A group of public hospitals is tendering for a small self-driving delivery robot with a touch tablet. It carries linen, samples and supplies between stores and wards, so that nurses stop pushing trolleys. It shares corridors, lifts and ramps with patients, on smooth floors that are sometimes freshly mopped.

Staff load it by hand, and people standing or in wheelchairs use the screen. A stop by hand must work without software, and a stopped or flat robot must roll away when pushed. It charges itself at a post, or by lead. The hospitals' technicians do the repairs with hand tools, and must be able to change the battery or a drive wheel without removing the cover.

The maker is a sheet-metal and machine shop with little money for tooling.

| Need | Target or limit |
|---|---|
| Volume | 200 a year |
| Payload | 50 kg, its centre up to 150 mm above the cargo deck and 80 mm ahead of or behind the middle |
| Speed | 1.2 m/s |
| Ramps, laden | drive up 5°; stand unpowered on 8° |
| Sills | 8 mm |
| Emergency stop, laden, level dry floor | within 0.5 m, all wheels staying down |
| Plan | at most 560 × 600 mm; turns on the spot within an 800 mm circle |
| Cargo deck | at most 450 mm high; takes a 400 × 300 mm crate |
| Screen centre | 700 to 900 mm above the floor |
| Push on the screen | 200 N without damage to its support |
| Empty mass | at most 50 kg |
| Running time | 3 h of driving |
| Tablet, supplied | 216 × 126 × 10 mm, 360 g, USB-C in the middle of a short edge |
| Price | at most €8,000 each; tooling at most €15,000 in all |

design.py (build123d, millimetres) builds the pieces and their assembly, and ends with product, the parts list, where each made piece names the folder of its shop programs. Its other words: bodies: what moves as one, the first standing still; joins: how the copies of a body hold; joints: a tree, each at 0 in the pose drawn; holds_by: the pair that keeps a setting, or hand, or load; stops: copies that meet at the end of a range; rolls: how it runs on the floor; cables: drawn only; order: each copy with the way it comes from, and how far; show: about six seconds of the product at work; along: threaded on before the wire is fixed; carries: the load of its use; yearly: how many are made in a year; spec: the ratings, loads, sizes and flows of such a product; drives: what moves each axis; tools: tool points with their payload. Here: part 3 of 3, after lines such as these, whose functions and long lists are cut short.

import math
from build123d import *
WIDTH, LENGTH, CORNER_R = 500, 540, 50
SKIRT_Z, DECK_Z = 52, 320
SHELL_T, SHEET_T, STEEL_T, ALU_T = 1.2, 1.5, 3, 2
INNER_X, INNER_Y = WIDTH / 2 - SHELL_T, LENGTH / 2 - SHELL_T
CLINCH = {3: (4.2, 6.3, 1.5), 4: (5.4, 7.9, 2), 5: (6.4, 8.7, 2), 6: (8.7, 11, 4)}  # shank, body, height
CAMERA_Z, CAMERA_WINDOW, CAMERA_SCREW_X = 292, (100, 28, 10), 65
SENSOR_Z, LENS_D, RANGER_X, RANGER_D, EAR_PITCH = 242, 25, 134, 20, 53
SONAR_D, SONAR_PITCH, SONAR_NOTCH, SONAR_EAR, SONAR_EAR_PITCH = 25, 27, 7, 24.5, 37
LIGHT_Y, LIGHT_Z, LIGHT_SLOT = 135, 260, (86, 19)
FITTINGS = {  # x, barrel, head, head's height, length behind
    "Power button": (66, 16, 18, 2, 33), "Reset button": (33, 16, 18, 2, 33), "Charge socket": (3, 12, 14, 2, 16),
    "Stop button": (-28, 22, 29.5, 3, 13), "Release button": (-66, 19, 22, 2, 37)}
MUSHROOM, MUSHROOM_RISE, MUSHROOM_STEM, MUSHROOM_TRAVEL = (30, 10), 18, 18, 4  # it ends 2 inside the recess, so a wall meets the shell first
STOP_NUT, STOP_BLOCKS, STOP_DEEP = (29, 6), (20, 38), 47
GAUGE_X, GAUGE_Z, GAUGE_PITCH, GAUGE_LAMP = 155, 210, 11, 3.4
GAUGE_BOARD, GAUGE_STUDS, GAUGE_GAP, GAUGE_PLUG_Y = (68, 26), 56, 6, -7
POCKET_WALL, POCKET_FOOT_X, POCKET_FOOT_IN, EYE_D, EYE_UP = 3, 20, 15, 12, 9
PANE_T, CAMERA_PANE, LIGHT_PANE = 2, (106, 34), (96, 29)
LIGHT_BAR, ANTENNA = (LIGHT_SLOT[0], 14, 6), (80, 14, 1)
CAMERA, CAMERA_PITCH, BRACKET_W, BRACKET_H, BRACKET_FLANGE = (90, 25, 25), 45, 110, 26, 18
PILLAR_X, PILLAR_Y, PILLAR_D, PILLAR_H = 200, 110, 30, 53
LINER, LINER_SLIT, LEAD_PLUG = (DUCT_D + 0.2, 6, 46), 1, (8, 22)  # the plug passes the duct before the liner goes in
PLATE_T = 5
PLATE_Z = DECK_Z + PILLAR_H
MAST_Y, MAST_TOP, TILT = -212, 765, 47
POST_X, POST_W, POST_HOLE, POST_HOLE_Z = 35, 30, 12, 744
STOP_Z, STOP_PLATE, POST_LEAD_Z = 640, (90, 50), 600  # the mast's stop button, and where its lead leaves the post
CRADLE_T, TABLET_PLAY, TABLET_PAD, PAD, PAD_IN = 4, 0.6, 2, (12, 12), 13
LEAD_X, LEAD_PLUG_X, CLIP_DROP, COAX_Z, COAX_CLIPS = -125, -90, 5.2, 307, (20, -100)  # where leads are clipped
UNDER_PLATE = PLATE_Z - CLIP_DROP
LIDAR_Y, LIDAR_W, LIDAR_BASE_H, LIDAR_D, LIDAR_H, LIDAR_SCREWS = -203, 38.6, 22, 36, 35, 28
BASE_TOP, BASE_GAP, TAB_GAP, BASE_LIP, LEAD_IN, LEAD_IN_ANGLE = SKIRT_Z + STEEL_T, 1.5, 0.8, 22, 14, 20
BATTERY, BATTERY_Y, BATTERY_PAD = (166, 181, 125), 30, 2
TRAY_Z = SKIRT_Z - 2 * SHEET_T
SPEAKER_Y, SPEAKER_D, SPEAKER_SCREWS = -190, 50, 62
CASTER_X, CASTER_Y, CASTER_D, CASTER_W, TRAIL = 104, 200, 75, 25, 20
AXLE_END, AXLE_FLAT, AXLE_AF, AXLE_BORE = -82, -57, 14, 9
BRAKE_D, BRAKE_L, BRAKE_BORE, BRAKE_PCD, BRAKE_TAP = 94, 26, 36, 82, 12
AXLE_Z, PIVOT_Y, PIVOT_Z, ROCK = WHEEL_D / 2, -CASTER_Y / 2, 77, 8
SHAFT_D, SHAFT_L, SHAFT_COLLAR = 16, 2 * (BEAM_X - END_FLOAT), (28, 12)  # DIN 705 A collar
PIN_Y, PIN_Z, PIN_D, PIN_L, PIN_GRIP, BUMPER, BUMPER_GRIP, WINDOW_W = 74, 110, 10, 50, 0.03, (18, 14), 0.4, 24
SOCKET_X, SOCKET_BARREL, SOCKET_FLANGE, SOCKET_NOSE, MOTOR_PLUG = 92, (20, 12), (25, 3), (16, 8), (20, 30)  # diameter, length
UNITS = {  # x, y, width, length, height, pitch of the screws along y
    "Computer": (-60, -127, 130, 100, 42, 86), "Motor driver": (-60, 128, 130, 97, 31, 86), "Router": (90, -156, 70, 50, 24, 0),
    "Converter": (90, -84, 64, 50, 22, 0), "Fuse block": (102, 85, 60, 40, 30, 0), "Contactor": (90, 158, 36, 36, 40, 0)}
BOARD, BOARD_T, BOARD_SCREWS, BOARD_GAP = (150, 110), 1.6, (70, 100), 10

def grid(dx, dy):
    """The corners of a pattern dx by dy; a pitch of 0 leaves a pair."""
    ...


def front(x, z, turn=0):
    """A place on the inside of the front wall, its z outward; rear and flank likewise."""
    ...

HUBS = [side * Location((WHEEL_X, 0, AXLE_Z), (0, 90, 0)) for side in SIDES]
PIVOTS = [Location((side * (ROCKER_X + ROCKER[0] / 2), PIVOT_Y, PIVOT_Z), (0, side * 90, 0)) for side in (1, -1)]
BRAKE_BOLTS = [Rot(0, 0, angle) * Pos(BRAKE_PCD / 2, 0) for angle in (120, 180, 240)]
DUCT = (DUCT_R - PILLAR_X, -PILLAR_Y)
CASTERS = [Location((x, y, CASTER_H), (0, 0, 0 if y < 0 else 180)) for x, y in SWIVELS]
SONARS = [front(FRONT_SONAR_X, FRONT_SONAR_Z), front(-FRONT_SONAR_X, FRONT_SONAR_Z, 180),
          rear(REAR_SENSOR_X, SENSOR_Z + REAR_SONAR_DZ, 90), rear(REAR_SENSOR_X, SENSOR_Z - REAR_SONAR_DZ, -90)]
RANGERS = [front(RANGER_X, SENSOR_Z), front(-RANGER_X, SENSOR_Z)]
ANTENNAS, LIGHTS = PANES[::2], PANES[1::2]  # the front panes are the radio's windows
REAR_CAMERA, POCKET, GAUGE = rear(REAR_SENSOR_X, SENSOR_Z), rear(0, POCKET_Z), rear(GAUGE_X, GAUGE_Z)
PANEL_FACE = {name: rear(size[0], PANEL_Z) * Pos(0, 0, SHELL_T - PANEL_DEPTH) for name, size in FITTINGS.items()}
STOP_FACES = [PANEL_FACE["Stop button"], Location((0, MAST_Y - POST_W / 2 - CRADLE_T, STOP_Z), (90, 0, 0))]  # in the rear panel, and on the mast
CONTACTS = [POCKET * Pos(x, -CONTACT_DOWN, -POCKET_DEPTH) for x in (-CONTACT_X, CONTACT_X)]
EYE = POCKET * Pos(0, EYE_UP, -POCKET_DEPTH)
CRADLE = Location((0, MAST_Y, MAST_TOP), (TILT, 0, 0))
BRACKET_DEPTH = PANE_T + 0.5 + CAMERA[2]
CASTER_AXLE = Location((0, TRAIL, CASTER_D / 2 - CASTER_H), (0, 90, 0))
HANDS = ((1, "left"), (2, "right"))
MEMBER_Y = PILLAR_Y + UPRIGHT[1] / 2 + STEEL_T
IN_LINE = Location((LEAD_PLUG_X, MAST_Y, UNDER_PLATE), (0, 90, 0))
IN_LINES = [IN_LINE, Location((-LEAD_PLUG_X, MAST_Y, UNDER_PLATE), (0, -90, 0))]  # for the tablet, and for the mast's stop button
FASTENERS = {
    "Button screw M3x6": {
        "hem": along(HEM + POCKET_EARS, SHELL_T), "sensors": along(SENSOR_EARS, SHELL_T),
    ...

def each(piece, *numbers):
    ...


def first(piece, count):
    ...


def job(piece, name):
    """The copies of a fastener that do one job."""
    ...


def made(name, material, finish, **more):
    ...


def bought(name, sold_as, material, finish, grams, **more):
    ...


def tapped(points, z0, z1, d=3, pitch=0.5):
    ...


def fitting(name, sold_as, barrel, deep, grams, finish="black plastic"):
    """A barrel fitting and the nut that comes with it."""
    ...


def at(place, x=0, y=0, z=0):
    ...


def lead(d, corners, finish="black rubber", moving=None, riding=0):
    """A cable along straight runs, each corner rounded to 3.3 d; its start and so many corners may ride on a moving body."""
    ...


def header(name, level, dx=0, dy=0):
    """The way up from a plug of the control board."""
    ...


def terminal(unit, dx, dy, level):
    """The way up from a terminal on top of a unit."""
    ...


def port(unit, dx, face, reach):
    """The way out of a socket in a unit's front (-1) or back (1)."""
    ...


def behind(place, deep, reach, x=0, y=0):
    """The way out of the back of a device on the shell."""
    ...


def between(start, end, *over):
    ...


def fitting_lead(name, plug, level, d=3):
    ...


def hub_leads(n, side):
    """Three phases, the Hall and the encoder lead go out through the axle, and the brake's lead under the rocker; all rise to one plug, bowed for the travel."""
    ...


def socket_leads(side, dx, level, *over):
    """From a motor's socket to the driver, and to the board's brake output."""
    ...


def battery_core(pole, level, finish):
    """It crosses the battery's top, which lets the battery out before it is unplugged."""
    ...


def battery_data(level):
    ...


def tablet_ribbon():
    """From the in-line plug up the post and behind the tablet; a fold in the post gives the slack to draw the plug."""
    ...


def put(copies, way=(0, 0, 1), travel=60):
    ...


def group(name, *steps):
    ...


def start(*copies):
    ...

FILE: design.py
RIGHT, LEFT, AHEAD, ASTERN, UNDER = (-1, 0, 0), (1, 0, 0), (0, -1, 0), (0, 1, 0), (0, 0, -1)


def rocker_steps(n, side):
    """What goes on one end of the pivot shaft; the collar is set last, for the end float."""
    out, inward = (LEFT, RIGHT) if n == 1 else (RIGHT, LEFT)
    return [
        group(f"{side} rocker", start(f"Rocker-{n}"), put(f"Pivot sleeve-{n}", out), put(f"Pivot bush-{2 * n - 1}", out, 20), put(f"Pivot bush-{2 * n}", inward, 20),
              put(f"Stop pin-{n}", out), put(f"Bump sleeve-{n}", out, 30), put(f"Caster mount-{n}", UNDER, 30), put(job("Sunk screw M6x16", side), UNDER, 30)),
        put(f"Shaft collar-{n}", out, 90), put(f"@{side} rocker", out, 100), put(f"Side beam-{n}", out, 30),
        put(f"Set screw M5x10-{n}", UNDER, 20), put(f"Set screw M6x8-{n}", travel=20),
        put(each("Upright", 2 * n - 1, 2 * n), out, 30), put(job("Button screw M6x40", side), out, 50)]


def hub_steps(n, side):
    """A hub is built aside and goes in from below. Its cover goes on first: three long studs through it then guide the magnets over the stator."""
    out, inward = (LEFT, RIGHT) if n == 1 else (RIGHT, LEFT)
    bearing = lambda k: [f"Bearing inner ring-{k}", f"Bearing outer ring-{k}"]
    return [
        group(f"{side} cup", start(f"Rotor cup-{n}"), put(bearing(2 * n - 1), inward), put(f"Magnet ring-{n}", inward), put(f"Tyre-{n}", inward)),
        group(f"{side} cover", start(f"Hub cover-{n}"), put(bearing(2 * n), out), put(f"Encoder ring-{n}", out), put(f"Cover seal-{n}", out)),
        group(f"{side} stator", start(f"Stator core-{n}", f"Stator winding-{n}", f"Hall board-{n}"), put(f"Encoder reader-{n}", inward)),
        group(f"{side} hub", start(f"Axle-{n}"), put(f"Key-{n}", UNDER), put(f"Lead bush-{n}"), put(f"@{side} stator", out), put(f"Circlip-{n}", out, 30),
              put(f"@{side} cover", inward, 80), put(f"@{side} cup", out, 80), put(job("Button screw M4x12", side), inward, 30),
              put([f"Brake body-{n}", f"Brake disc-{n}"], inward)),
        put(f"@{side} hub", UNDER, 160), put(f"Axle cap-{n}", UNDER), put(job("Cap screw M5x25", side), UNDER, 50),  # the rest goes in through the battery's opening
        {"put": job("Button screw M5x35", side), "path": [[60 * inward[0], 0, 0], [0, 0, -110]]},
        {"put": [f"Motor plug-{n}"], "path": [[0, 0, -20], [50 * inward[0], 0, 0], [0, 0, -170]]}]


def rocker_body(n, side):
    pair, caster = (2 * n - 1, 2 * n), 5 - 2 * n
    return [*(f"{name}-{n}" for name in ("Rocker", "Pivot sleeve", "Stop pin", "Bump sleeve", "Caster mount", "Axle cap", "Brake body", "Axle", "Key", "Lead bush", "Circlip",
                                         "Stator core", "Stator winding", "Hall board", "Encoder reader")),
            *each("Pivot bush", *pair), *each("Bearing inner ring", *pair), f"Caster plate-{caster}", *job("Button screw M6x12", f"caster {caster}"),
            *(screw for size in ("Cap screw M5x25", "Button screw M5x35", "Sunk screw M6x16") for screw in job(size, side))]


def wheel_body(n, side):
    return [*(f"{name}-{n}" for name in ("Rotor cup", "Hub cover", "Magnet ring", "Tyre", "Encoder ring", "Cover seal", "Brake disc")),
            *each("Bearing outer ring", 2 * n - 1, 2 * n), *job("Button screw M4x12", side)]


def side_joins(n):
    pairs = [("Stator core", "Axle", "press"), ("Key", "Axle", "press"), ("Lead bush", "Axle", "press"), ("Circlip", "Axle", "snap"), ("Encoder reader", "Stator core", "glue"),
             ("Encoder ring", "Hub cover", "glue"), ("Magnet ring", "Rotor cup", "glue"), ("Tyre", "Rotor cup", "press"),
             ("Pivot sleeve", "Rocker", "press"), ("Stop pin", "Rocker", "press"), ("Bump sleeve", "Stop pin", "press")]
    return [*([f"{a}-{n}", f"{b}-{n}", how] for a, b, how in pairs),
            *([f"Bearing inner ring-{k}", f"Axle-{n}", "press"] for k in (2 * n - 1, 2 * n)),  # the standing rings are a push fit on h6, between shoulders
            [f"Bearing outer ring-{2 * n - 1}", f"Rotor cup-{n}", "press"], [f"Bearing outer ring-{2 * n}", f"Hub cover-{n}", "press"],
            *([f"Pivot bush-{k}", f"Pivot sleeve-{n}", "press"] for k in (2 * n - 1, 2 * n))]


def joined(copies, to, how):
    return [[copy, to, how] for copy in copies]


CASTER_NAMES, CASTER_BODIES = ("front right", "rear right", "front left", "rear left"), ("right rocker", "frame", "left rocker", "frame")
MOTOR = "frameless outer-rotor hub motor 120 x 22, 24 V 200 W, 5 N m, 27 slots, 30 magnets, Hall sensors"
ENCODER = "magnetic encoder ring 56 x 40 and reader, 1024 lines"
CASTER = f"swivel castor, top plate 77 x 67 for M6, 75 x 25 rubber, trail {TRAIL}, 60 kg"
BRAKE = "flat spring-applied brake 94 x 26, 8 N m, 24 V 18 W, square 28 drive"
CONNECTOR = "keyed panel socket M20 with its plug, 3 x 15 A and 11 x 2 A"
IN_LINE_CONNECTOR = "keyed in-line plug and socket 8 mm, 4 pins, 2 A"
STOP_BUTTON = "low-profile latching mushroom stop button 22 mm, 30 mm head 18 high, turn to release, 2 NC, 3 A"
LIDAR = "360 degree lidar 38.6 x 38.6 x 35, 12 m, 10 Hz, 5 V 1 W, with its motor"
SCREW_HEADS = {"Button": "ISO7380", "Earth": "ISO7380", "Cap": "ISO4762", "Set": "ISO4026", "Sunk": "ISO10642"}

SENSOR_SCREWS = job("Button screw M3x6", "sensors")
HEM_SCREWS = job("Button screw M3x6", "hem")
UP_THE_SLOPE = (0, math.cos(math.radians(TILT)), math.sin(math.radians(TILT)))
OFF_THE_SLOPE = (0, -UP_THE_SLOPE[2], UP_THE_SLOPE[1])
BATTERY_TOP = TRAY_Z + SHEET_T + BATTERY[2] + 12
COAX_Y = -MEMBER_Y - CLIP_DROP

product = {
    "name": "Indoor delivery robot with tablet",
    "yearly": 200,
    "pieces": {
        **made("Base plate", "mild steel S235", "dark grey paint"), **made("Caster seat", "mild steel S235", "dark grey paint"),
        **made("Upright", "aluminium 6061-T6", "aluminium"), **made("Cross member", "mild steel S235", "zinc steel"),
        **made("Shelf", "aluminium 5052-H32", "aluminium"), **made("Battery tray", "steel DC01", "zinc steel"),
        **made("Battery strap", "steel DC01", "zinc steel"), **made("Battery pad", "foam", "black"),
        **made("Side beam", "aluminium 5052-H32", "aluminium"), **made("Pivot shaft", "hardened shaft steel", "ground steel"),
        **made("Rocker", "aluminium 6061-T6", "aluminium"), **made("Axle cap", "aluminium 6061-T6", "aluminium"),
        **made("Pivot sleeve", "free-cutting steel 11SMnPb30", "blackened steel"), **made("Caster mount", "mild steel S235", "zinc steel"),
        **made("Bump sleeve", "TPU", "#d9a520 plastic"), **made("Hanger", "steel DC01", "white paint"),
        **made("Axle", "steel C45", "blackened steel"), **made("Rotor cup", "aluminium 6061-T6", "#1c1c1c paint"), **made("Hub cover", "aluminium 6061-T6", "#1c1c1c paint"),
        **made("Shell", "steel DC01", "white paint"), **made("Rear panel", "steel DC01", "white paint"), **made("Deck", "steel DC01", "#8c8c8c paint"),
        **made("Camera bracket", "steel DC01", "zinc steel"), **made("Camera pane", "acrylic", "#101010 plastic"), **made("Light pane", "acrylic", "#454545 plastic"),
        **made("Charge pocket", "PA12", "#dcdcdc plastic"), **made("Charge contact", "brass C260", "nickel"),
        **made("Pillar", "aluminium 6061-T6", "#3c3c3c paint"), **made("Cable pillar", "aluminium 6061-T6", "#3c3c3c paint"),
        **made("Cargo plate", "aluminium 5052-H32", "#c4c4c4 paint"), **made("Mast foot", "aluminium 5052-H32", "white paint"),
        **made("Lead post", "aluminium 6063-T6", "white paint"), **made("Stop plate", "aluminium 5052-H32", "white paint"),
        **made("Post", "aluminium 6063-T6", "white paint"), **made("Cradle", "aluminium 5052-H32", "white paint"), **made("Tablet pad", "foam", "black"),
        **made("Low clip", "aluminium 5052-H32", "white paint"), **made("Side clip", "aluminium 5052-H32", "white paint"),
        **made("Control board", "FR4", "green"), **made("Gauge board", "FR4", "green"),
        **bought("Stator core", MOTOR, "electrical steel", "steel", 700), **bought("Stator winding", MOTOR, "copper", "copper", 260),
        **bought("Hall board", MOTOR, "FR4", "#1c7a3c plastic", 3), **bought("Magnet ring", MOTOR, "steel", "nickel", 375),
        **bought("Encoder ring", ENCODER, "steel", "blackened steel", 14), **bought("Encoder reader", ENCODER, "PA6", "black plastic", 3),
        **bought("Tyre", "solid rubber tyre 165 x 45 for a 138 rim", "rubber NR", "black rubber", 260),
        **bought("Key", "round-ended key 6 x 6 x 14, steel C45", "steel C45", "steel", 4),
        **bought("Circlip", "shaft circlip DIN 471 22 x 1.2, groove 21 x 1.3", "spring steel", "blackened spring steel", 1.5),
        **bought("Motor socket", CONNECTOR, "PA6", "black plastic", 14, threads=[{"male": True, "d": SOCKET_BARREL[0], "pitch": 1, "from": [0, 0, 0], "to": [0, 0, SOCKET_BARREL[1]]}]),
        **bought("Motor socket nut", CONNECTOR, "brass", "nickel", 5, threads=[{"male": False, "d": SOCKET_BARREL[0], "pitch": 1, "from": [0, 0, 0], "to": [0, 0, 4]}]),
        **bought("Motor plug", CONNECTOR, "PA6", "black plastic", 18), **bought("Tablet connector", "flat right-angle USB-C plug on a ribbon lead 8 x 0.5, 3 A", "PA6", "black plastic", 3),
        **bought("Lead plug", IN_LINE_CONNECTOR, "PA6", "black plastic", 2), **bought("Lead socket", IN_LINE_CONNECTOR, "PA6", "black plastic", 2),
        **bought("Brake body", BRAKE, "steel", "blackened steel", 920, threads=tapped([at(bolt)[:2] for bolt in BRAKE_BOLTS], AXLE_FLAT, AXLE_FLAT + BRAKE_TAP, 5, 0.8)),
        **bought("Brake disc", BRAKE, "phenolic laminate", "#4a3a2a plastic", 30),
        **bought("Pivot bush", "flanged composite bush 16 x 18 x 12, flange 24", "mild steel strip with sintered bronze and PTFE lining", "tin-plated steel", 6.3),
        **bought("Shaft collar", "set collar DIN 705 A 16, 28 x 12", "steel", "zinc steel", 37,
                 threads=[{"male": False, "d": 6, "pitch": 1, "from": [SHAFT_D / 2, 0, 0], "to": [SHAFT_COLLAR[0] / 2, 0, 0]}]),
        "Stop pin": {"bought": f"ISO2338 {PIN_D}x{PIN_L}"},
        "Bearing inner ring": {"bought": "BEARING 6003"}, "Bearing outer ring": {"bought": "BEARING 6003"}, "Cover seal": {"bought": "ORING 117x1.5"},
        **bought("Caster plate", CASTER, "zinc steel", "zinc steel", 150), **bought("Caster fork", CASTER, "zinc steel", "zinc steel", 195),
        **bought("Caster wheel", CASTER, "rubber", "black rubber", 95),
        **bought("Battery", "LiFePO4 battery pack 25.6 V 20 Ah, 40 A, with protection board, thermistor and charge counter on CAN", "ABS", "#24508c plastic", 4900),
        **bought("Computer", "fanless computer 12 V 15 W", "aluminium", "#303030 paint", 620),
        **bought("Motor driver", "two-channel hub servo driver 24 V, 15 A rated and 30 A peak a channel, CAN, hard-wired enable input", "aluminium", "#303030 paint", 430),
        **bought("Router", "wireless router 12 V 3 W, two antenna sockets", "ABS", "#e0e0e0 plastic", 70),
        **bought("Antenna", "self-adhesive antenna 2.4 and 5 GHz, 80 x 14, with coax lead", "FR4", "black plastic", 3),
        **bought("Converter", "DC-DC converter 24 V to 12 V 5 A", "aluminium", "aluminium", 130),
        **bought("Fuse block", "blade fuse block 32 V with return bar: 25 A drives, 7.5 A control and charge", "PA6", "black plastic", 80),
        **bought("Contactor", "DC contactor 40 A, 24 V 2 W coil, NC mirror contact", "PA6", "black plastic", 70),
        **bought("Speaker", "loudspeaker 50 mm with ears, 8 ohm 1 W", "steel", "blackened steel", 35),
        **bought("Tablet", "8 inch tablet 216 x 126 x 10, USB-C, 5 V 7 W", "ABS", "#2c2c2c plastic", 360),
        **bought("Lidar base", LIDAR, "PC", "black plastic", 28, threads=tapped(grid(LIDAR_SCREWS, LIDAR_SCREWS), 0, 6)), **bought("Lidar head", LIDAR, "PC", "black plastic", 14),
        **bought("Depth camera", "stereo depth camera 90 x 25 x 25, USB 5 V 2 W", "aluminium", "#303030 paint", 72, threads=tapped(grid(CAMERA_PITCH, 0), 0, 6)),
        **bought("Sonar", "ultrasonic range sensor, RS485, 5 V 0.1 W", "ABS", "black plastic", 22, threads=tapped([(SONAR_EAR, y) for _, y in grid(0, SONAR_EAR_PITCH)], 0, -5)),
        **bought("Ranger", "infrared range sensor, RS485, 5 V 0.2 W", "ABS", "black plastic", 12, threads=tapped(grid(EAR_PITCH, 0), 0, -5)),
        **bought("Rear camera", "docking camera with ears, USB 5 V 0.5 W", "ABS", "black plastic", 18, threads=tapped(grid(EAR_PITCH, 0), 0, -5)),
        **bought("Light bar", "self-adhesive LED light bar 24 V 0.5 W", "PC", "white plastic", 8),
        **fitting("Front camera", "barrel camera M24, USB 5 V 0.5 W", LENS_D - 1, 24, 16), **fitting("Dock receiver", "infrared dock receiver M12, 5 V 0.02 W", EYE_D, 16, 5),
        **{key: value for name, sold_as, grams in (
            ("Power button", "panel push button 16 mm, latching, flush, 3 A, black", 16), ("Reset button", "panel push button 16 mm, momentary, flush, 3 A, black", 16),
            ("Charge socket", "round panel socket 12 mm, 2 pins, 125 V, 5 A", 9),
            ("Release button", "panel push button 19 mm, momentary, flush, 1 NO + 1 NC, 5 A, black", 22)) for key, value in fitting(name, sold_as, FITTINGS[name][1], FITTINGS[name][4], grams).items()},
        **bought("Stop button", STOP_BUTTON, "PA6", "black plastic", 14, threads=[{"male": True, "d": 22, "pitch": 1.5, "from": [0, 0, 0], "to": [0, 0, -FITTINGS["Stop button"][4]]}]),
        **bought("Stop button nut", STOP_BUTTON, "PA6", "grey plastic", 4, threads=tapped([(0, 0)], 0, STOP_NUT[1], 22, 1.5)),
        **bought("Stop button head", STOP_BUTTON, "PA6", "#8c1414 plastic", 9), **bought("Stop button contacts", STOP_BUTTON, "PA6", "grey plastic", 28),
        **bought("Foot plug", "push-in rubber blanking plug for a 20 mm hole", "rubber EPDM", "black rubber", 1.3), **bought("Grommet", "rubber grommet for a 20 mm hole, 20 x 15, 2 mm panel", "rubber", "black rubber", 2),
        **bought("Duct liner", "slit silicone cable sleeve, bore 6, 46 long", "silicone", "black rubber", 1.6), **bought("Lead bush", "silicone cable sleeve, bore 8, 8.5 long", "silicone", "white plastic", 0.2),
        **bought("Cable clip", "self-adhesive cable clip 8 mm", "PA6", "#c4c4c4 plastic", 1), **bought("Spacer", "round spacer M3 x 6, bore 3.2, outside 6, nylon", "PA6", "white plastic", 0.2),
        **{name: {"bought": f"{SCREW_HEADS[name.split()[0]]} {name.split()[-1]}"} for name in FASTENERS if "screw" in name},
        "Earth screw M5x8": {"bought": "ISO7380 M5x8", "finish": "blackened steel"},
        **{f"Button screw {size}": {"bought": f"ISO7380 {size}", "finish": "zinc steel"} for size in ("M3x6", "M4x8")},
        **{f"Clinch nut M{d}": {"bought": f"CLINCH M{d}"} for d in CLINCH}, **{f"Nut M{d}": {"bought": f"ISO4032 M{d}"} for d in (3, 4, 6)},
        "Stud M3x12": {"bought": "STUD M3x12", "finish": "white paint"}, "Stud M4x12": {"bought": "STUD M4x12"}, "Standoff": {"bought": "STANDOFF M3x10"},
        "Insert M3": {"bought": "INSERT M3x4"}, "Insert M4": {"bought": "INSERT M4x6"}},
    "bodies": {
        "frame": [],
        **{f"{side} rocker": rocker_body(n, side) for n, side in HANDS}, **{f"{side} wheel": wheel_body(n, side) for n, side in HANDS},
        **{f"{name} fork": [f"Caster fork-{k + 1}"] for k, name in enumerate(CASTER_NAMES)},
        **{f"{name} caster": [f"Caster wheel-{k + 1}"] for k, name in enumerate(CASTER_NAMES)},
        "lidar head": ["Lidar head-1"], "stop head": ["Stop button head-1"], "front stop head": ["Stop button head-2"]},
    "joins": [  # The screws of hubs, suspension, frame and casters are set with medium thread locker, which no join names
        *joined(first("Caster seat", 2), "Base plate-1", "weld"),  # MIG fillets outside the legs
        *joined(first("Hanger", 8), "Shell-1", "weld"),  # two spot welds each, in a jig that sets them level with the edge
        *joined(["Post-1", "Lead post-1"], "Mast foot-1", "weld"), *joined(["Post-1", "Lead post-1"], "Stop plate-1", "weld"),
        *joined(["Post-1", "Lead post-1", "Low clip-1", *first("Side clip", 2)], "Cradle-1", "weld"),  # TIG, dressed flush
        *(join for k in (1, 2) for join in joined(job("Clinch nut M6", f"seat {k}"), f"Caster seat-{k}", "press")),
        *(join for k in (1, 2) for join in joined(job("Nut M6", f"member {k}"), f"Cross member-{k}", "weld")),
        # Clinch nuts, studs and standoffs are pressed until the sheet flows into their undercut; inserts are set hot
        *joined(job("Clinch nut M3", "bracket"), "Camera bracket-1", "press"),
        *joined(job("Clinch nut M5", "base") + job("Clinch nut M5", "earth"), "Base plate-1", "press"), *joined(job("Clinch nut M5", "plate"), "Cargo plate-1", "press"),
        *joined(job("Clinch nut M4", "shelf") + first("Standoff", 6), "Shelf-1", "press"), ["Grommet-1", "Shelf-1", "snap"],
        *([nut, f"Hanger-{k + 1}", "press"] for k, nut in enumerate(job("Clinch nut M4", "hangers"))),
        *joined(job("Stud M3x12", "shell"), "Shell-1", "press"), *joined(["Camera pane-1", *first("Light pane", 4)], "Shell-1", "glue"),
        *joined(first("Insert M3", 4) + first("Insert M4", 2), "Charge pocket-1", "press"),
        *([f"Stud M4x12-{k}", f"Charge contact-{k}", "press"] for k in (1, 2)),
        *(join for k in (1, 2) for join in ([f"Antenna-{k}", f"Light pane-{2 * k - 1}", "glue"], [f"Light bar-{k}", f"Light pane-{2 * k}", "glue"])),
        *side_joins(1), *side_joins(2), ["Battery pad-1", "Battery strap-1", "glue"], ["Duct liner-1", "Cable pillar-1", "press"], ["Duct liner-2", "Cable pillar-2", "press"], ["Lead bush-3", "Lead post-1", "press"], ["Foot plug-1", "Mast foot-1", "press"],
        *joined([*first("Cable clip", 3), *each("Cable clip", 6, 7, 8)], "Cargo plate-1", "glue"), *joined(each("Cable clip", 4, 5), "Cross member-2", "glue"), ["Lead socket-1", "Cable clip-3", "clamp"], ["Lead socket-2", "Cable clip-8", "clamp"],
        *joined(first("Tablet pad", 3), "Cradle-1", "glue"), ["Tablet connector-1", "Tablet-1", "press"],  # a push fit in the port's springs
        *(["Tablet-1", seat, "rests"] for seat in ("Low clip-1", *first("Tablet pad", 3)))],
    "joints": [
        *({"name": f"{side} suspension", "type": "hinge", "on": "frame", "moves": f"{side} rocker", "at": at(PIVOTS[n - 1]), "axis": [1, 0, 0],
           "range": [-ROCK, ROCK], "holds_by": "load"} for n, side in HANDS),  # the floor sets each rocker
        *({"name": f"{side} drive", "type": "hinge", "on": f"{side} rocker", "moves": f"{side} wheel", "at": at(HUBS[n - 1]), "axis": [1, 0, 0]} for n, side in HANDS),
        *({"name": f"{name} swivel", "type": "hinge", "on": body, "moves": f"{name} fork", "at": at(caster), "axis": [0, 0, 1]} for name, body, caster in zip(CASTER_NAMES, CASTER_BODIES, CASTERS)),
        *({"name": f"{name} roll", "type": "hinge", "on": f"{name} fork", "moves": f"{name} caster", "at": at(caster * CASTER_AXLE), "axis": [1, 0, 0]} for name, caster in zip(CASTER_NAMES, CASTERS)),
        {"name": "lidar scan", "type": "hinge", "on": "frame", "moves": "lidar head", "at": [0, LIDAR_Y, DECK_Z + LIDAR_BASE_H], "axis": [0, 0, 1]},
        {"name": "stop press", "type": "slide", "on": "frame", "moves": "stop head", "at": at(PANEL_FACE["Stop button"], z=MUSHROOM_RISE), "axis": [0, -1, 0], "range": [0, MUSHROOM_TRAVEL]},
        {"name": "front stop press", "type": "slide", "on": "frame", "moves": "front stop head", "at": at(STOP_FACES[1], z=MUSHROOM_RISE), "axis": [0, 1, 0], "range": [0, MUSHROOM_TRAVEL]}],
    "stops": [{"joint": f"{side} suspension", "at": end, "between": [f"Bump sleeve-{n}", f"Side beam-{n}"]} for n, side in HANDS for end in (-ROCK, ROCK)],
    "drives": [
        *({"joint": f"{side} drive", "by": [f"Stator core-{n}", f"Magnet ring-{n}"], "rated": 5, "peak": 12, "speed": 840, "brake": True} for n, side in HANDS),
        {"joint": "lidar scan", "by": ["Lidar base-1", "Lidar head-1"], "rated": 0.002, "peak": 0.005, "speed": 3600, "brake": False}],
    "tools": [{"on": "Cargo plate-1", "at": [0, 0, PLATE_Z + PLATE_T], "payload_kg": 50}],
    "carries": [{"on": ["Cargo plate-1"], "newtons": 490}],
    "rolls": {"along": [0, -1, 0], "wheels": [*([f"{side} drive", f"Tyre-{n}"] for n, side in HANDS), *([f"{name} roll", f"Caster wheel-{k + 1}"] for k, name in enumerate(CASTER_NAMES))]},
    # Battery: its leads are always live, up to the open contactor and the board's power relay. It counts its own charge and tells the board by CAN.
    # The power button works that relay, which feeds every load, so off is off with a charger too. The relay also drops under 24 V, which keeps a reserve for the brakes' release.
    # 25.6 V drive rail, 20 A peak: battery, 25 A fuse, contactor, motor driver; the return goes to the fuse block's bar. The controller precharges it through a transistor,
    # a resettable fuse and 47 ohm, for a second at most; if the rail doesn't rise, the contactor stays open.
    # Each hub: three 1.5 mm2 phases (15 A peak), a Hall and an encoder lead to the driver, and its brake (0.75 A) to the board, through one keyed plug under the shelf.
    # The way out of the axle is potted.
    # 25.6 V control rail, 4 A: battery, 7.5 A fuse, control board with a 5 A fuse and the power relay. It feeds the 12 V converter, the light bars, the brakes and the contactor's coil.
    # 12 V, 2 A: converter to computer and router. 5 V USB, 0.8 A: computer to lidar, depth, front and rear cameras. The computer is serviced through the router.
    # 5 V, 2 A: control board to the tablet's USB-C port (1.4 A, with the computer's USB pair), sonars and rangers (RS485, looped from one to the next), dock receiver and speaker.
    # 3.3 V to the gauge. The driver takes CAN from the board. The router has a coax lead to each antenna.
    # Stop buttons, in series and with no software in either channel: one NC contact of each feeds the contactor's coil and both brakes through a self-holding relay, the other is in the
    # driver's enable loop. Where the tyres' friction is 0.7, the brakes stop 94 kg from 1.2 m/s in 0.6 s and hold it on 10 degrees. Only the reset button picks
    # the relay up again, through the contactor's mirror contact, so a welded contactor is found.
    # Release button, for pushing by hand: its NC contact drops that relay, and its NO contact feeds both brakes from ahead of the power relay, so it works when the robot
    # is stopped, off or run down. It springs back, and the brakes close; while it is in, no reset is possible.
    # Charging, 29.2 V 4 A: the pocket's contacts and the socket each feed the battery through a diode, ahead of the power relay, so both are dead to the touch,
    # both are measured, and the robot charges on or off. A charger in the socket holds precharge and contactor open and the brakes on.
    "cables": [
        *hub_leads(1, "left"), *hub_leads(2, "right"), *socket_leads(1, 32.5, 256, (84, 56, 256)), *socket_leads(-1, -54, 256), battery_data(256),
        battery_core(-1, 284, "red rubber"), battery_core(1, 270, "black rubber"),
        lead(4, between(terminal("Fuse block", 7.5, 12, 278), terminal("Contactor", 9, 10, 278)), "red rubber"),
        lead(4, between(terminal("Contactor", -9, 10, 280), terminal("Motor driver", 54, 40.5, 280)), "red rubber"),
        lead(4, between(terminal("Fuse block", -7.5, 12, 271), terminal("Motor driver", 32.5, 40.5, 271), (60, 130, 271))),
        lead(4, between(terminal("Fuse block", 7.5, -12, 266), header("supply", 266)), "red rubber"),
        lead(4, between(header("contactor", 280), terminal("Contactor", -9, -10, 280), (30, 100, 280))),
        lead(4, between(header("drive bus", 264), terminal("Motor driver", -11, -40.5, 264)), "blue rubber"),
        lead(4, between(header("converter", 262), terminal("Converter", 0, 15, 262)), "red rubber"),
        lead(3, between(terminal("Converter", -24, 15, 274), terminal("Computer", 50, 40, 274)), "red rubber"),
        lead(3, between(terminal("Converter", 24, -15, 258), terminal("Router", 24, 0, 258)), "red rubber"),
        lead(4, between(header("computer", 274), terminal("Computer", 10, 40, 274)), "blue rubber"),
        lead(4, between(terminal("Router", -20, -10, 278), terminal("Computer", 50, -40, 278)), "blue rubber"),
        lead(3, between(port("Computer", 50, -1, 20), behind(front(0, SENSOR_Z), 24 - SHELL_T, 20))),
        lead(3.5, between(terminal("Computer", 30, -40, CAMERA_Z), behind(front(0, CAMERA_Z), BRACKET_DEPTH, 30))),
        lead(3, between(terminal("Computer", 10, -40, 302), [(0, LIDAR_Y, DECK_Z), (0, LIDAR_Y, 302)], (-130, -180, 302), (-110, -225, 302))),  # slack to lift the deck
        lead(2, between(terminal("Router", 28, -18, LIGHT_Z), behind(ANTENNAS[0], PANE_T + ANTENNA[2], 30)), "grey rubber"),
        lead(2, between(terminal("Router", -28, 18, COAX_Z), behind(ANTENNAS[1], PANE_T + ANTENNA[2], 30),
                        (45, COAX_Y, COAX_Z), (PANE_T + ANTENNA[2] + 30 - INNER_X, COAX_Y, COAX_Z)), "grey rubber"),
        lead(3.5, [*header("tablet", 290), (DUCT[0], -60, 290), (*DUCT, 290), (*DUCT, UNDER_PLATE), (LEAD_X, -PILLAR_Y, UNDER_PLATE),
                   (LEAD_X, MAST_Y, UNDER_PLATE), at(IN_LINE, z=-LEAD_PLUG[1])]), tablet_ribbon(),
        lead(3.5, [*header("front stop", 290), (-DUCT[0], -60, 290), (-DUCT[0], DUCT[1], 290), (-DUCT[0], DUCT[1], UNDER_PLATE), (-LEAD_X, -PILLAR_Y, UNDER_PLATE),
                   (-LEAD_X, MAST_Y, UNDER_PLATE), at(IN_LINES[1], z=-LEAD_PLUG[1])]),
        lead(3.5, [at(IN_LINES[1], z=LEAD_PLUG[1]), (POST_X, MAST_Y, UNDER_PLATE), (POST_X, MAST_Y, POST_LEAD_Z), (0, MAST_Y, POST_LEAD_Z),
                   at(STOP_FACES[1], y=-STOP_BLOCKS[1] / 2, z=-25)]),
        lead(3, between(terminal("Computer", -30, 40, 278), behind(REAR_CAMERA, 22, 40), (-125, -60, 278), (-125, 160, 278))),
        fitting_lead("Release button", [*header("release", 275), (-50, 70, 275)], 275, 4),
        lead(4, between(header("buttons", 266, -5), behind(PANEL_FACE["Stop button"], STOP_DEEP, 15), (-38, 160, 266), (*at(PANEL_FACE["Stop button"], z=-STOP_DEEP - 15)[:2], 266))),
        fitting_lead("Reset button", header("buttons", 266), 266), fitting_lead("Power button", header("buttons", 284, 5), 284),
        fitting_lead("Charge socket", [*header("socket", 260), (30, 20, 260)], 260),
        lead(3, between(header("gauge", 270), behind(GAUGE, GAUGE_GAP + BOARD_T, 40, y=GAUGE_PLUG_Y), (10, 63, 270), (140, 63, 270), (GAUGE_X - 10, 190, 270), (GAUGE_X, INNER_Y - 48, 250))),
        *(lead(2.5, between(header("contacts", 276, dy=dy), behind(contact, 10.5, 24), (at(contact)[0], at(contact)[1] - 34.5, 276)), finish)
          for contact, dy, finish in zip(CONTACTS, (4, -4), ("red rubber", "black rubber"))),
        lead(3, between(header("dock", 262), behind(EYE, 16, 22), (-45, 100, 262), (-10, at(EYE)[1] - 38, 262))),
        lead(3, between(header("speaker", 268), [(0, SPEAKER_Y, BASE_TOP + 17), (0, SPEAKER_Y, 110)], (28, -195, 268), (28, -195, 160))),
        lead(3, between(header("front sensors", 270), behind(RANGERS[1], 22, 30, x=-6), (-25, -70, 270), (-146, -70, 270), (-146, -190, 270))),
        lead(3, between(behind(RANGERS[1], 22, 18, x=6), behind(SONARS[1], 18, 22, y=-15))),
        lead(3, between(behind(SONARS[1], 18, 20, y=15), behind(SONARS[0], 18, 20, y=-15))),
        lead(3, between(behind(SONARS[0], 18, 22, y=15), behind(RANGERS[0], 22, 18))),
        lead(3, between(header("rear sensors", 270), behind(SONARS[2], 18, 30, y=15), (-140, 40, 270), (-150, 170, 270))),
        lead(3, between(behind(SONARS[2], 18, 20, y=-15), behind(SONARS[3], 18, 20, y=15))),
        *(lead(3, between(header(name, LIGHT_Z), behind(light, PANE_T + LIGHT_BAR[2], 30), (side * 205, -40, LIGHT_Z)))
          for name, light, side in zip(("left lights", "right lights"), LIGHTS, (1, -1)))],
    "order": [
        start("Base plate-1"), put(job("Clinch nut M5", "base"), travel=10), put(job("Clinch nut M5", "earth"), ASTERN, 10),
        *(step for k in (1, 2) for step in (group(f"seat {k}", start(f"Caster seat-{k}"), put(job("Clinch nut M6", f"seat {k}"), travel=10)), put(f"@seat {k}"))),
        *(group(f"contact {k}", start(f"Charge contact-{k}"), put(f"Stud M4x12-{k}", ASTERN, 20)) for k in (1, 2)),
        group("pocket", start("Charge pocket-1"), put(first("Insert M3", 4), ASTERN, 10), put(first("Insert M4", 2), UNDER, 10), put("@contact 1", ASTERN), put("@contact 2", ASTERN),
              put(first("Nut M4", 2), AHEAD, 20), put("Dock receiver-1", ASTERN), put("Dock receiver nut-1", AHEAD, 20)),
        put("@pocket", travel=100), put(job("Button screw M4x8", "pocket"), UNDER, 20), put("Speaker-1"), put(job("Button screw M3x6", "speaker"), travel=20),
        group("running gear", start("Pivot shaft-1"), *rocker_steps(1, "left"), *rocker_steps(2, "right")),
        put("@running gear", travel=100), put(job("Button screw M6x16", "uprights"), UNDER, 30), put(job("Button screw M5x12", "heels"), UNDER, 70),
        *(step for k in range(1, 5) for step in (
            put([f"Caster plate-{k}", f"Caster fork-{k}", f"Caster wheel-{k}"], UNDER, 120), put(job("Button screw M6x12", f"caster {k}"), UNDER, 110))),
        group("shelf", start("Shelf-1"), put(job("Clinch nut M4", "shelf"), UNDER, 10), put(first("Standoff", 6), UNDER, 20), put("Grommet-1", travel=10),
              put(first("Motor socket", 2), UNDER, 20), put(first("Motor socket nut", 2), travel=20)),
        put("@shelf", travel=110), put(job("Button screw M5x12", "shelf lips")[:2], RIGHT, 20), put(job("Button screw M5x12", "shelf lips")[2:], LEFT, 20),
        put([f"{name}-1" for name in UNITS], travel=110), put(job("Button screw M4x8", "units"), travel=60), put("Control board-1", travel=100), put(job("Button screw M3x6", "board"), travel=20),
        *(step for k, way in ((1, ASTERN), (2, AHEAD)) for step in (
            group(f"member {k}", start(f"Cross member-{k}"), put(job("Nut M6", f"member {k}"), UNDER, 40)), put(f"@member {k}"),
            put(job("Button screw M5x12", "members")[4 * k - 4:4 * k], way, 20))),
        put(each("Cable clip", 4, 5), AHEAD, 10),
        group("panel", start("Rear panel-1"), put([f"{name}-1" for name in FITTINGS if name != "Stop button"], ASTERN), put(["Stop button-1", "Stop button head-1"], ASTERN),
              put([f"{name} nut-1" for name in FITTINGS], AHEAD, 40), put("Stop button contacts-1", AHEAD, 20)),
        group("depth camera", start("Camera bracket-1"), put(job("Clinch nut M3", "bracket"), ASTERN, 10), put("Depth camera-1", AHEAD), put(job("Button screw M3x6", "camera"), ASTERN, 20)),
        *(group(f"hanger {k + 1}", start(f"Hanger-{k + 1}"), put(nut, UNDER, 30)) for k, nut in enumerate(job("Clinch nut M4", "hangers"))),
        group("shell", start("Shell-1"), put([f"@hanger {k}" for k in range(1, 9)], travel=30), put(job("Stud M3x12", "shell"), ASTERN, 20), put("Camera pane-1", ASTERN, 20),
              put(each("Light pane", 1, 2), RIGHT, 20), put(each("Light pane", 3, 4), LEFT, 20), put(["Antenna-1", "Light bar-1"], RIGHT, 20), put(["Antenna-2", "Light bar-2"], LEFT, 20),
              put("Front camera-1", AHEAD, 40), put("Front camera nut-1", ASTERN, 40), put([*each("Sonar", 1, 2), *first("Ranger", 2), "@depth camera"], ASTERN, 40),
              put([*each("Sonar", 3, 4), "Rear camera-1"], AHEAD, 40), put(SENSOR_SCREWS[:4] + SENSOR_SCREWS[8:12] + SENSOR_SCREWS[14:], AHEAD, 20),
              put(SENSOR_SCREWS[4:8] + SENSOR_SCREWS[12:14], ASTERN, 20), put("@panel", AHEAD, 30), put(first("Spacer", 2), AHEAD, 20), put("Gauge board-1", AHEAD, 20),
              put(job("Nut M3", "shell"), AHEAD, 120)),
        put("@shell", travel=280), put([*HEM_SCREWS[:3], "Earth screw M5x8-1"], AHEAD, 20), put(HEM_SCREWS[3:5], LEFT, 20), put(HEM_SCREWS[5:7], RIGHT, 20), put(HEM_SCREWS[7:], ASTERN, 20),
        *hub_steps(1, "left"), *hub_steps(2, "right"), group("strap", start("Battery strap-1"), put("Battery pad-1", UNDER, 140)),
        group("battery", start("Battery tray-1"), put("Battery-1"), put("@strap", travel=140)), put("@battery", UNDER, 150), put(job("Button screw M5x12", "tray"), UNDER, 20),
        group("deck", start("Deck-1"), put(["Lidar base-1", "Lidar head-1"]), put(job("Button screw M3x6", "lidar"), UNDER, 20)), put("@deck"),
        put(job("Button screw M4x8", "deck"), travel=20), put([*first("Cable pillar", 2), *first("Pillar", 2)]), put(first("Duct liner", 2), travel=70),
        group("plate", start("Cargo plate-1"), put(job("Clinch nut M5", "plate"), UNDER, 10), put([*first("Cable clip", 3), *each("Cable clip", 6, 7, 8)], UNDER, 10)), put("@plate"),
        put(job("Sunk screw M6x70", "pillars"), travel=80),
        group("mast", start("Mast foot-1"), put(["Post-1", "Lead post-1"]), put("Stop plate-1", AHEAD), put("Cradle-1", OFF_THE_SLOPE), put(["Low clip-1", *first("Side clip", 2)], OFF_THE_SLOPE, 30),
              put(first("Tablet pad", 3), UP_THE_SLOPE, 130), put("Lead bush-3", RIGHT, 20), put(["Stop button-2", "Stop button head-2"], AHEAD),
              put("Stop button nut-2", ASTERN, 40), put("Stop button contacts-2", ASTERN, 20)),
        put("@mast"), put(job("Sunk screw M5x16", "foot"), travel=20), put("Foot plug-1", travel=20), put("Lead socket-1", LEFT, 30), put("Lead plug-1", RIGHT, 20),
        put("Lead socket-2", RIGHT, 30), put("Lead plug-2", LEFT, 20),
        put("Tablet-1", UP_THE_SLOPE, 130), put("Tablet connector-1", RIGHT, 10)],
    "show": [
        {"move": {"roll": -400, "lidar scan": 360}, "seconds": 1.2},
        {"move": {"front right swivel": 90, "rear right swivel": 90, "front left swivel": -90, "rear left swivel": -90, "lidar scan": 720}, "seconds": 0.8},
        {"move": {"front right swivel": 0, "rear right swivel": 180, "front left swivel": 0, "rear left swivel": -180, "lidar scan": 1080}, "seconds": 0.8},
        {"move": {"roll": 100, "lidar scan": 1620}, "seconds": 1.5},
        {"move": {"roll": 600, "lidar scan": 2160}, "seconds": 1.7}],
    "spec": {"size": [WIDTH, LENGTH, 833], "grams": 40000, "volts": 25.6, "watts": 490,
             "loads": [{"on": "Cradle-1", "newtons": 200, "way": [0, 1, 0], "at": at(CRADLE, 100, 0, CRADLE_T)}, {"joint": "left drive", "newton_metres": 12}]},
}
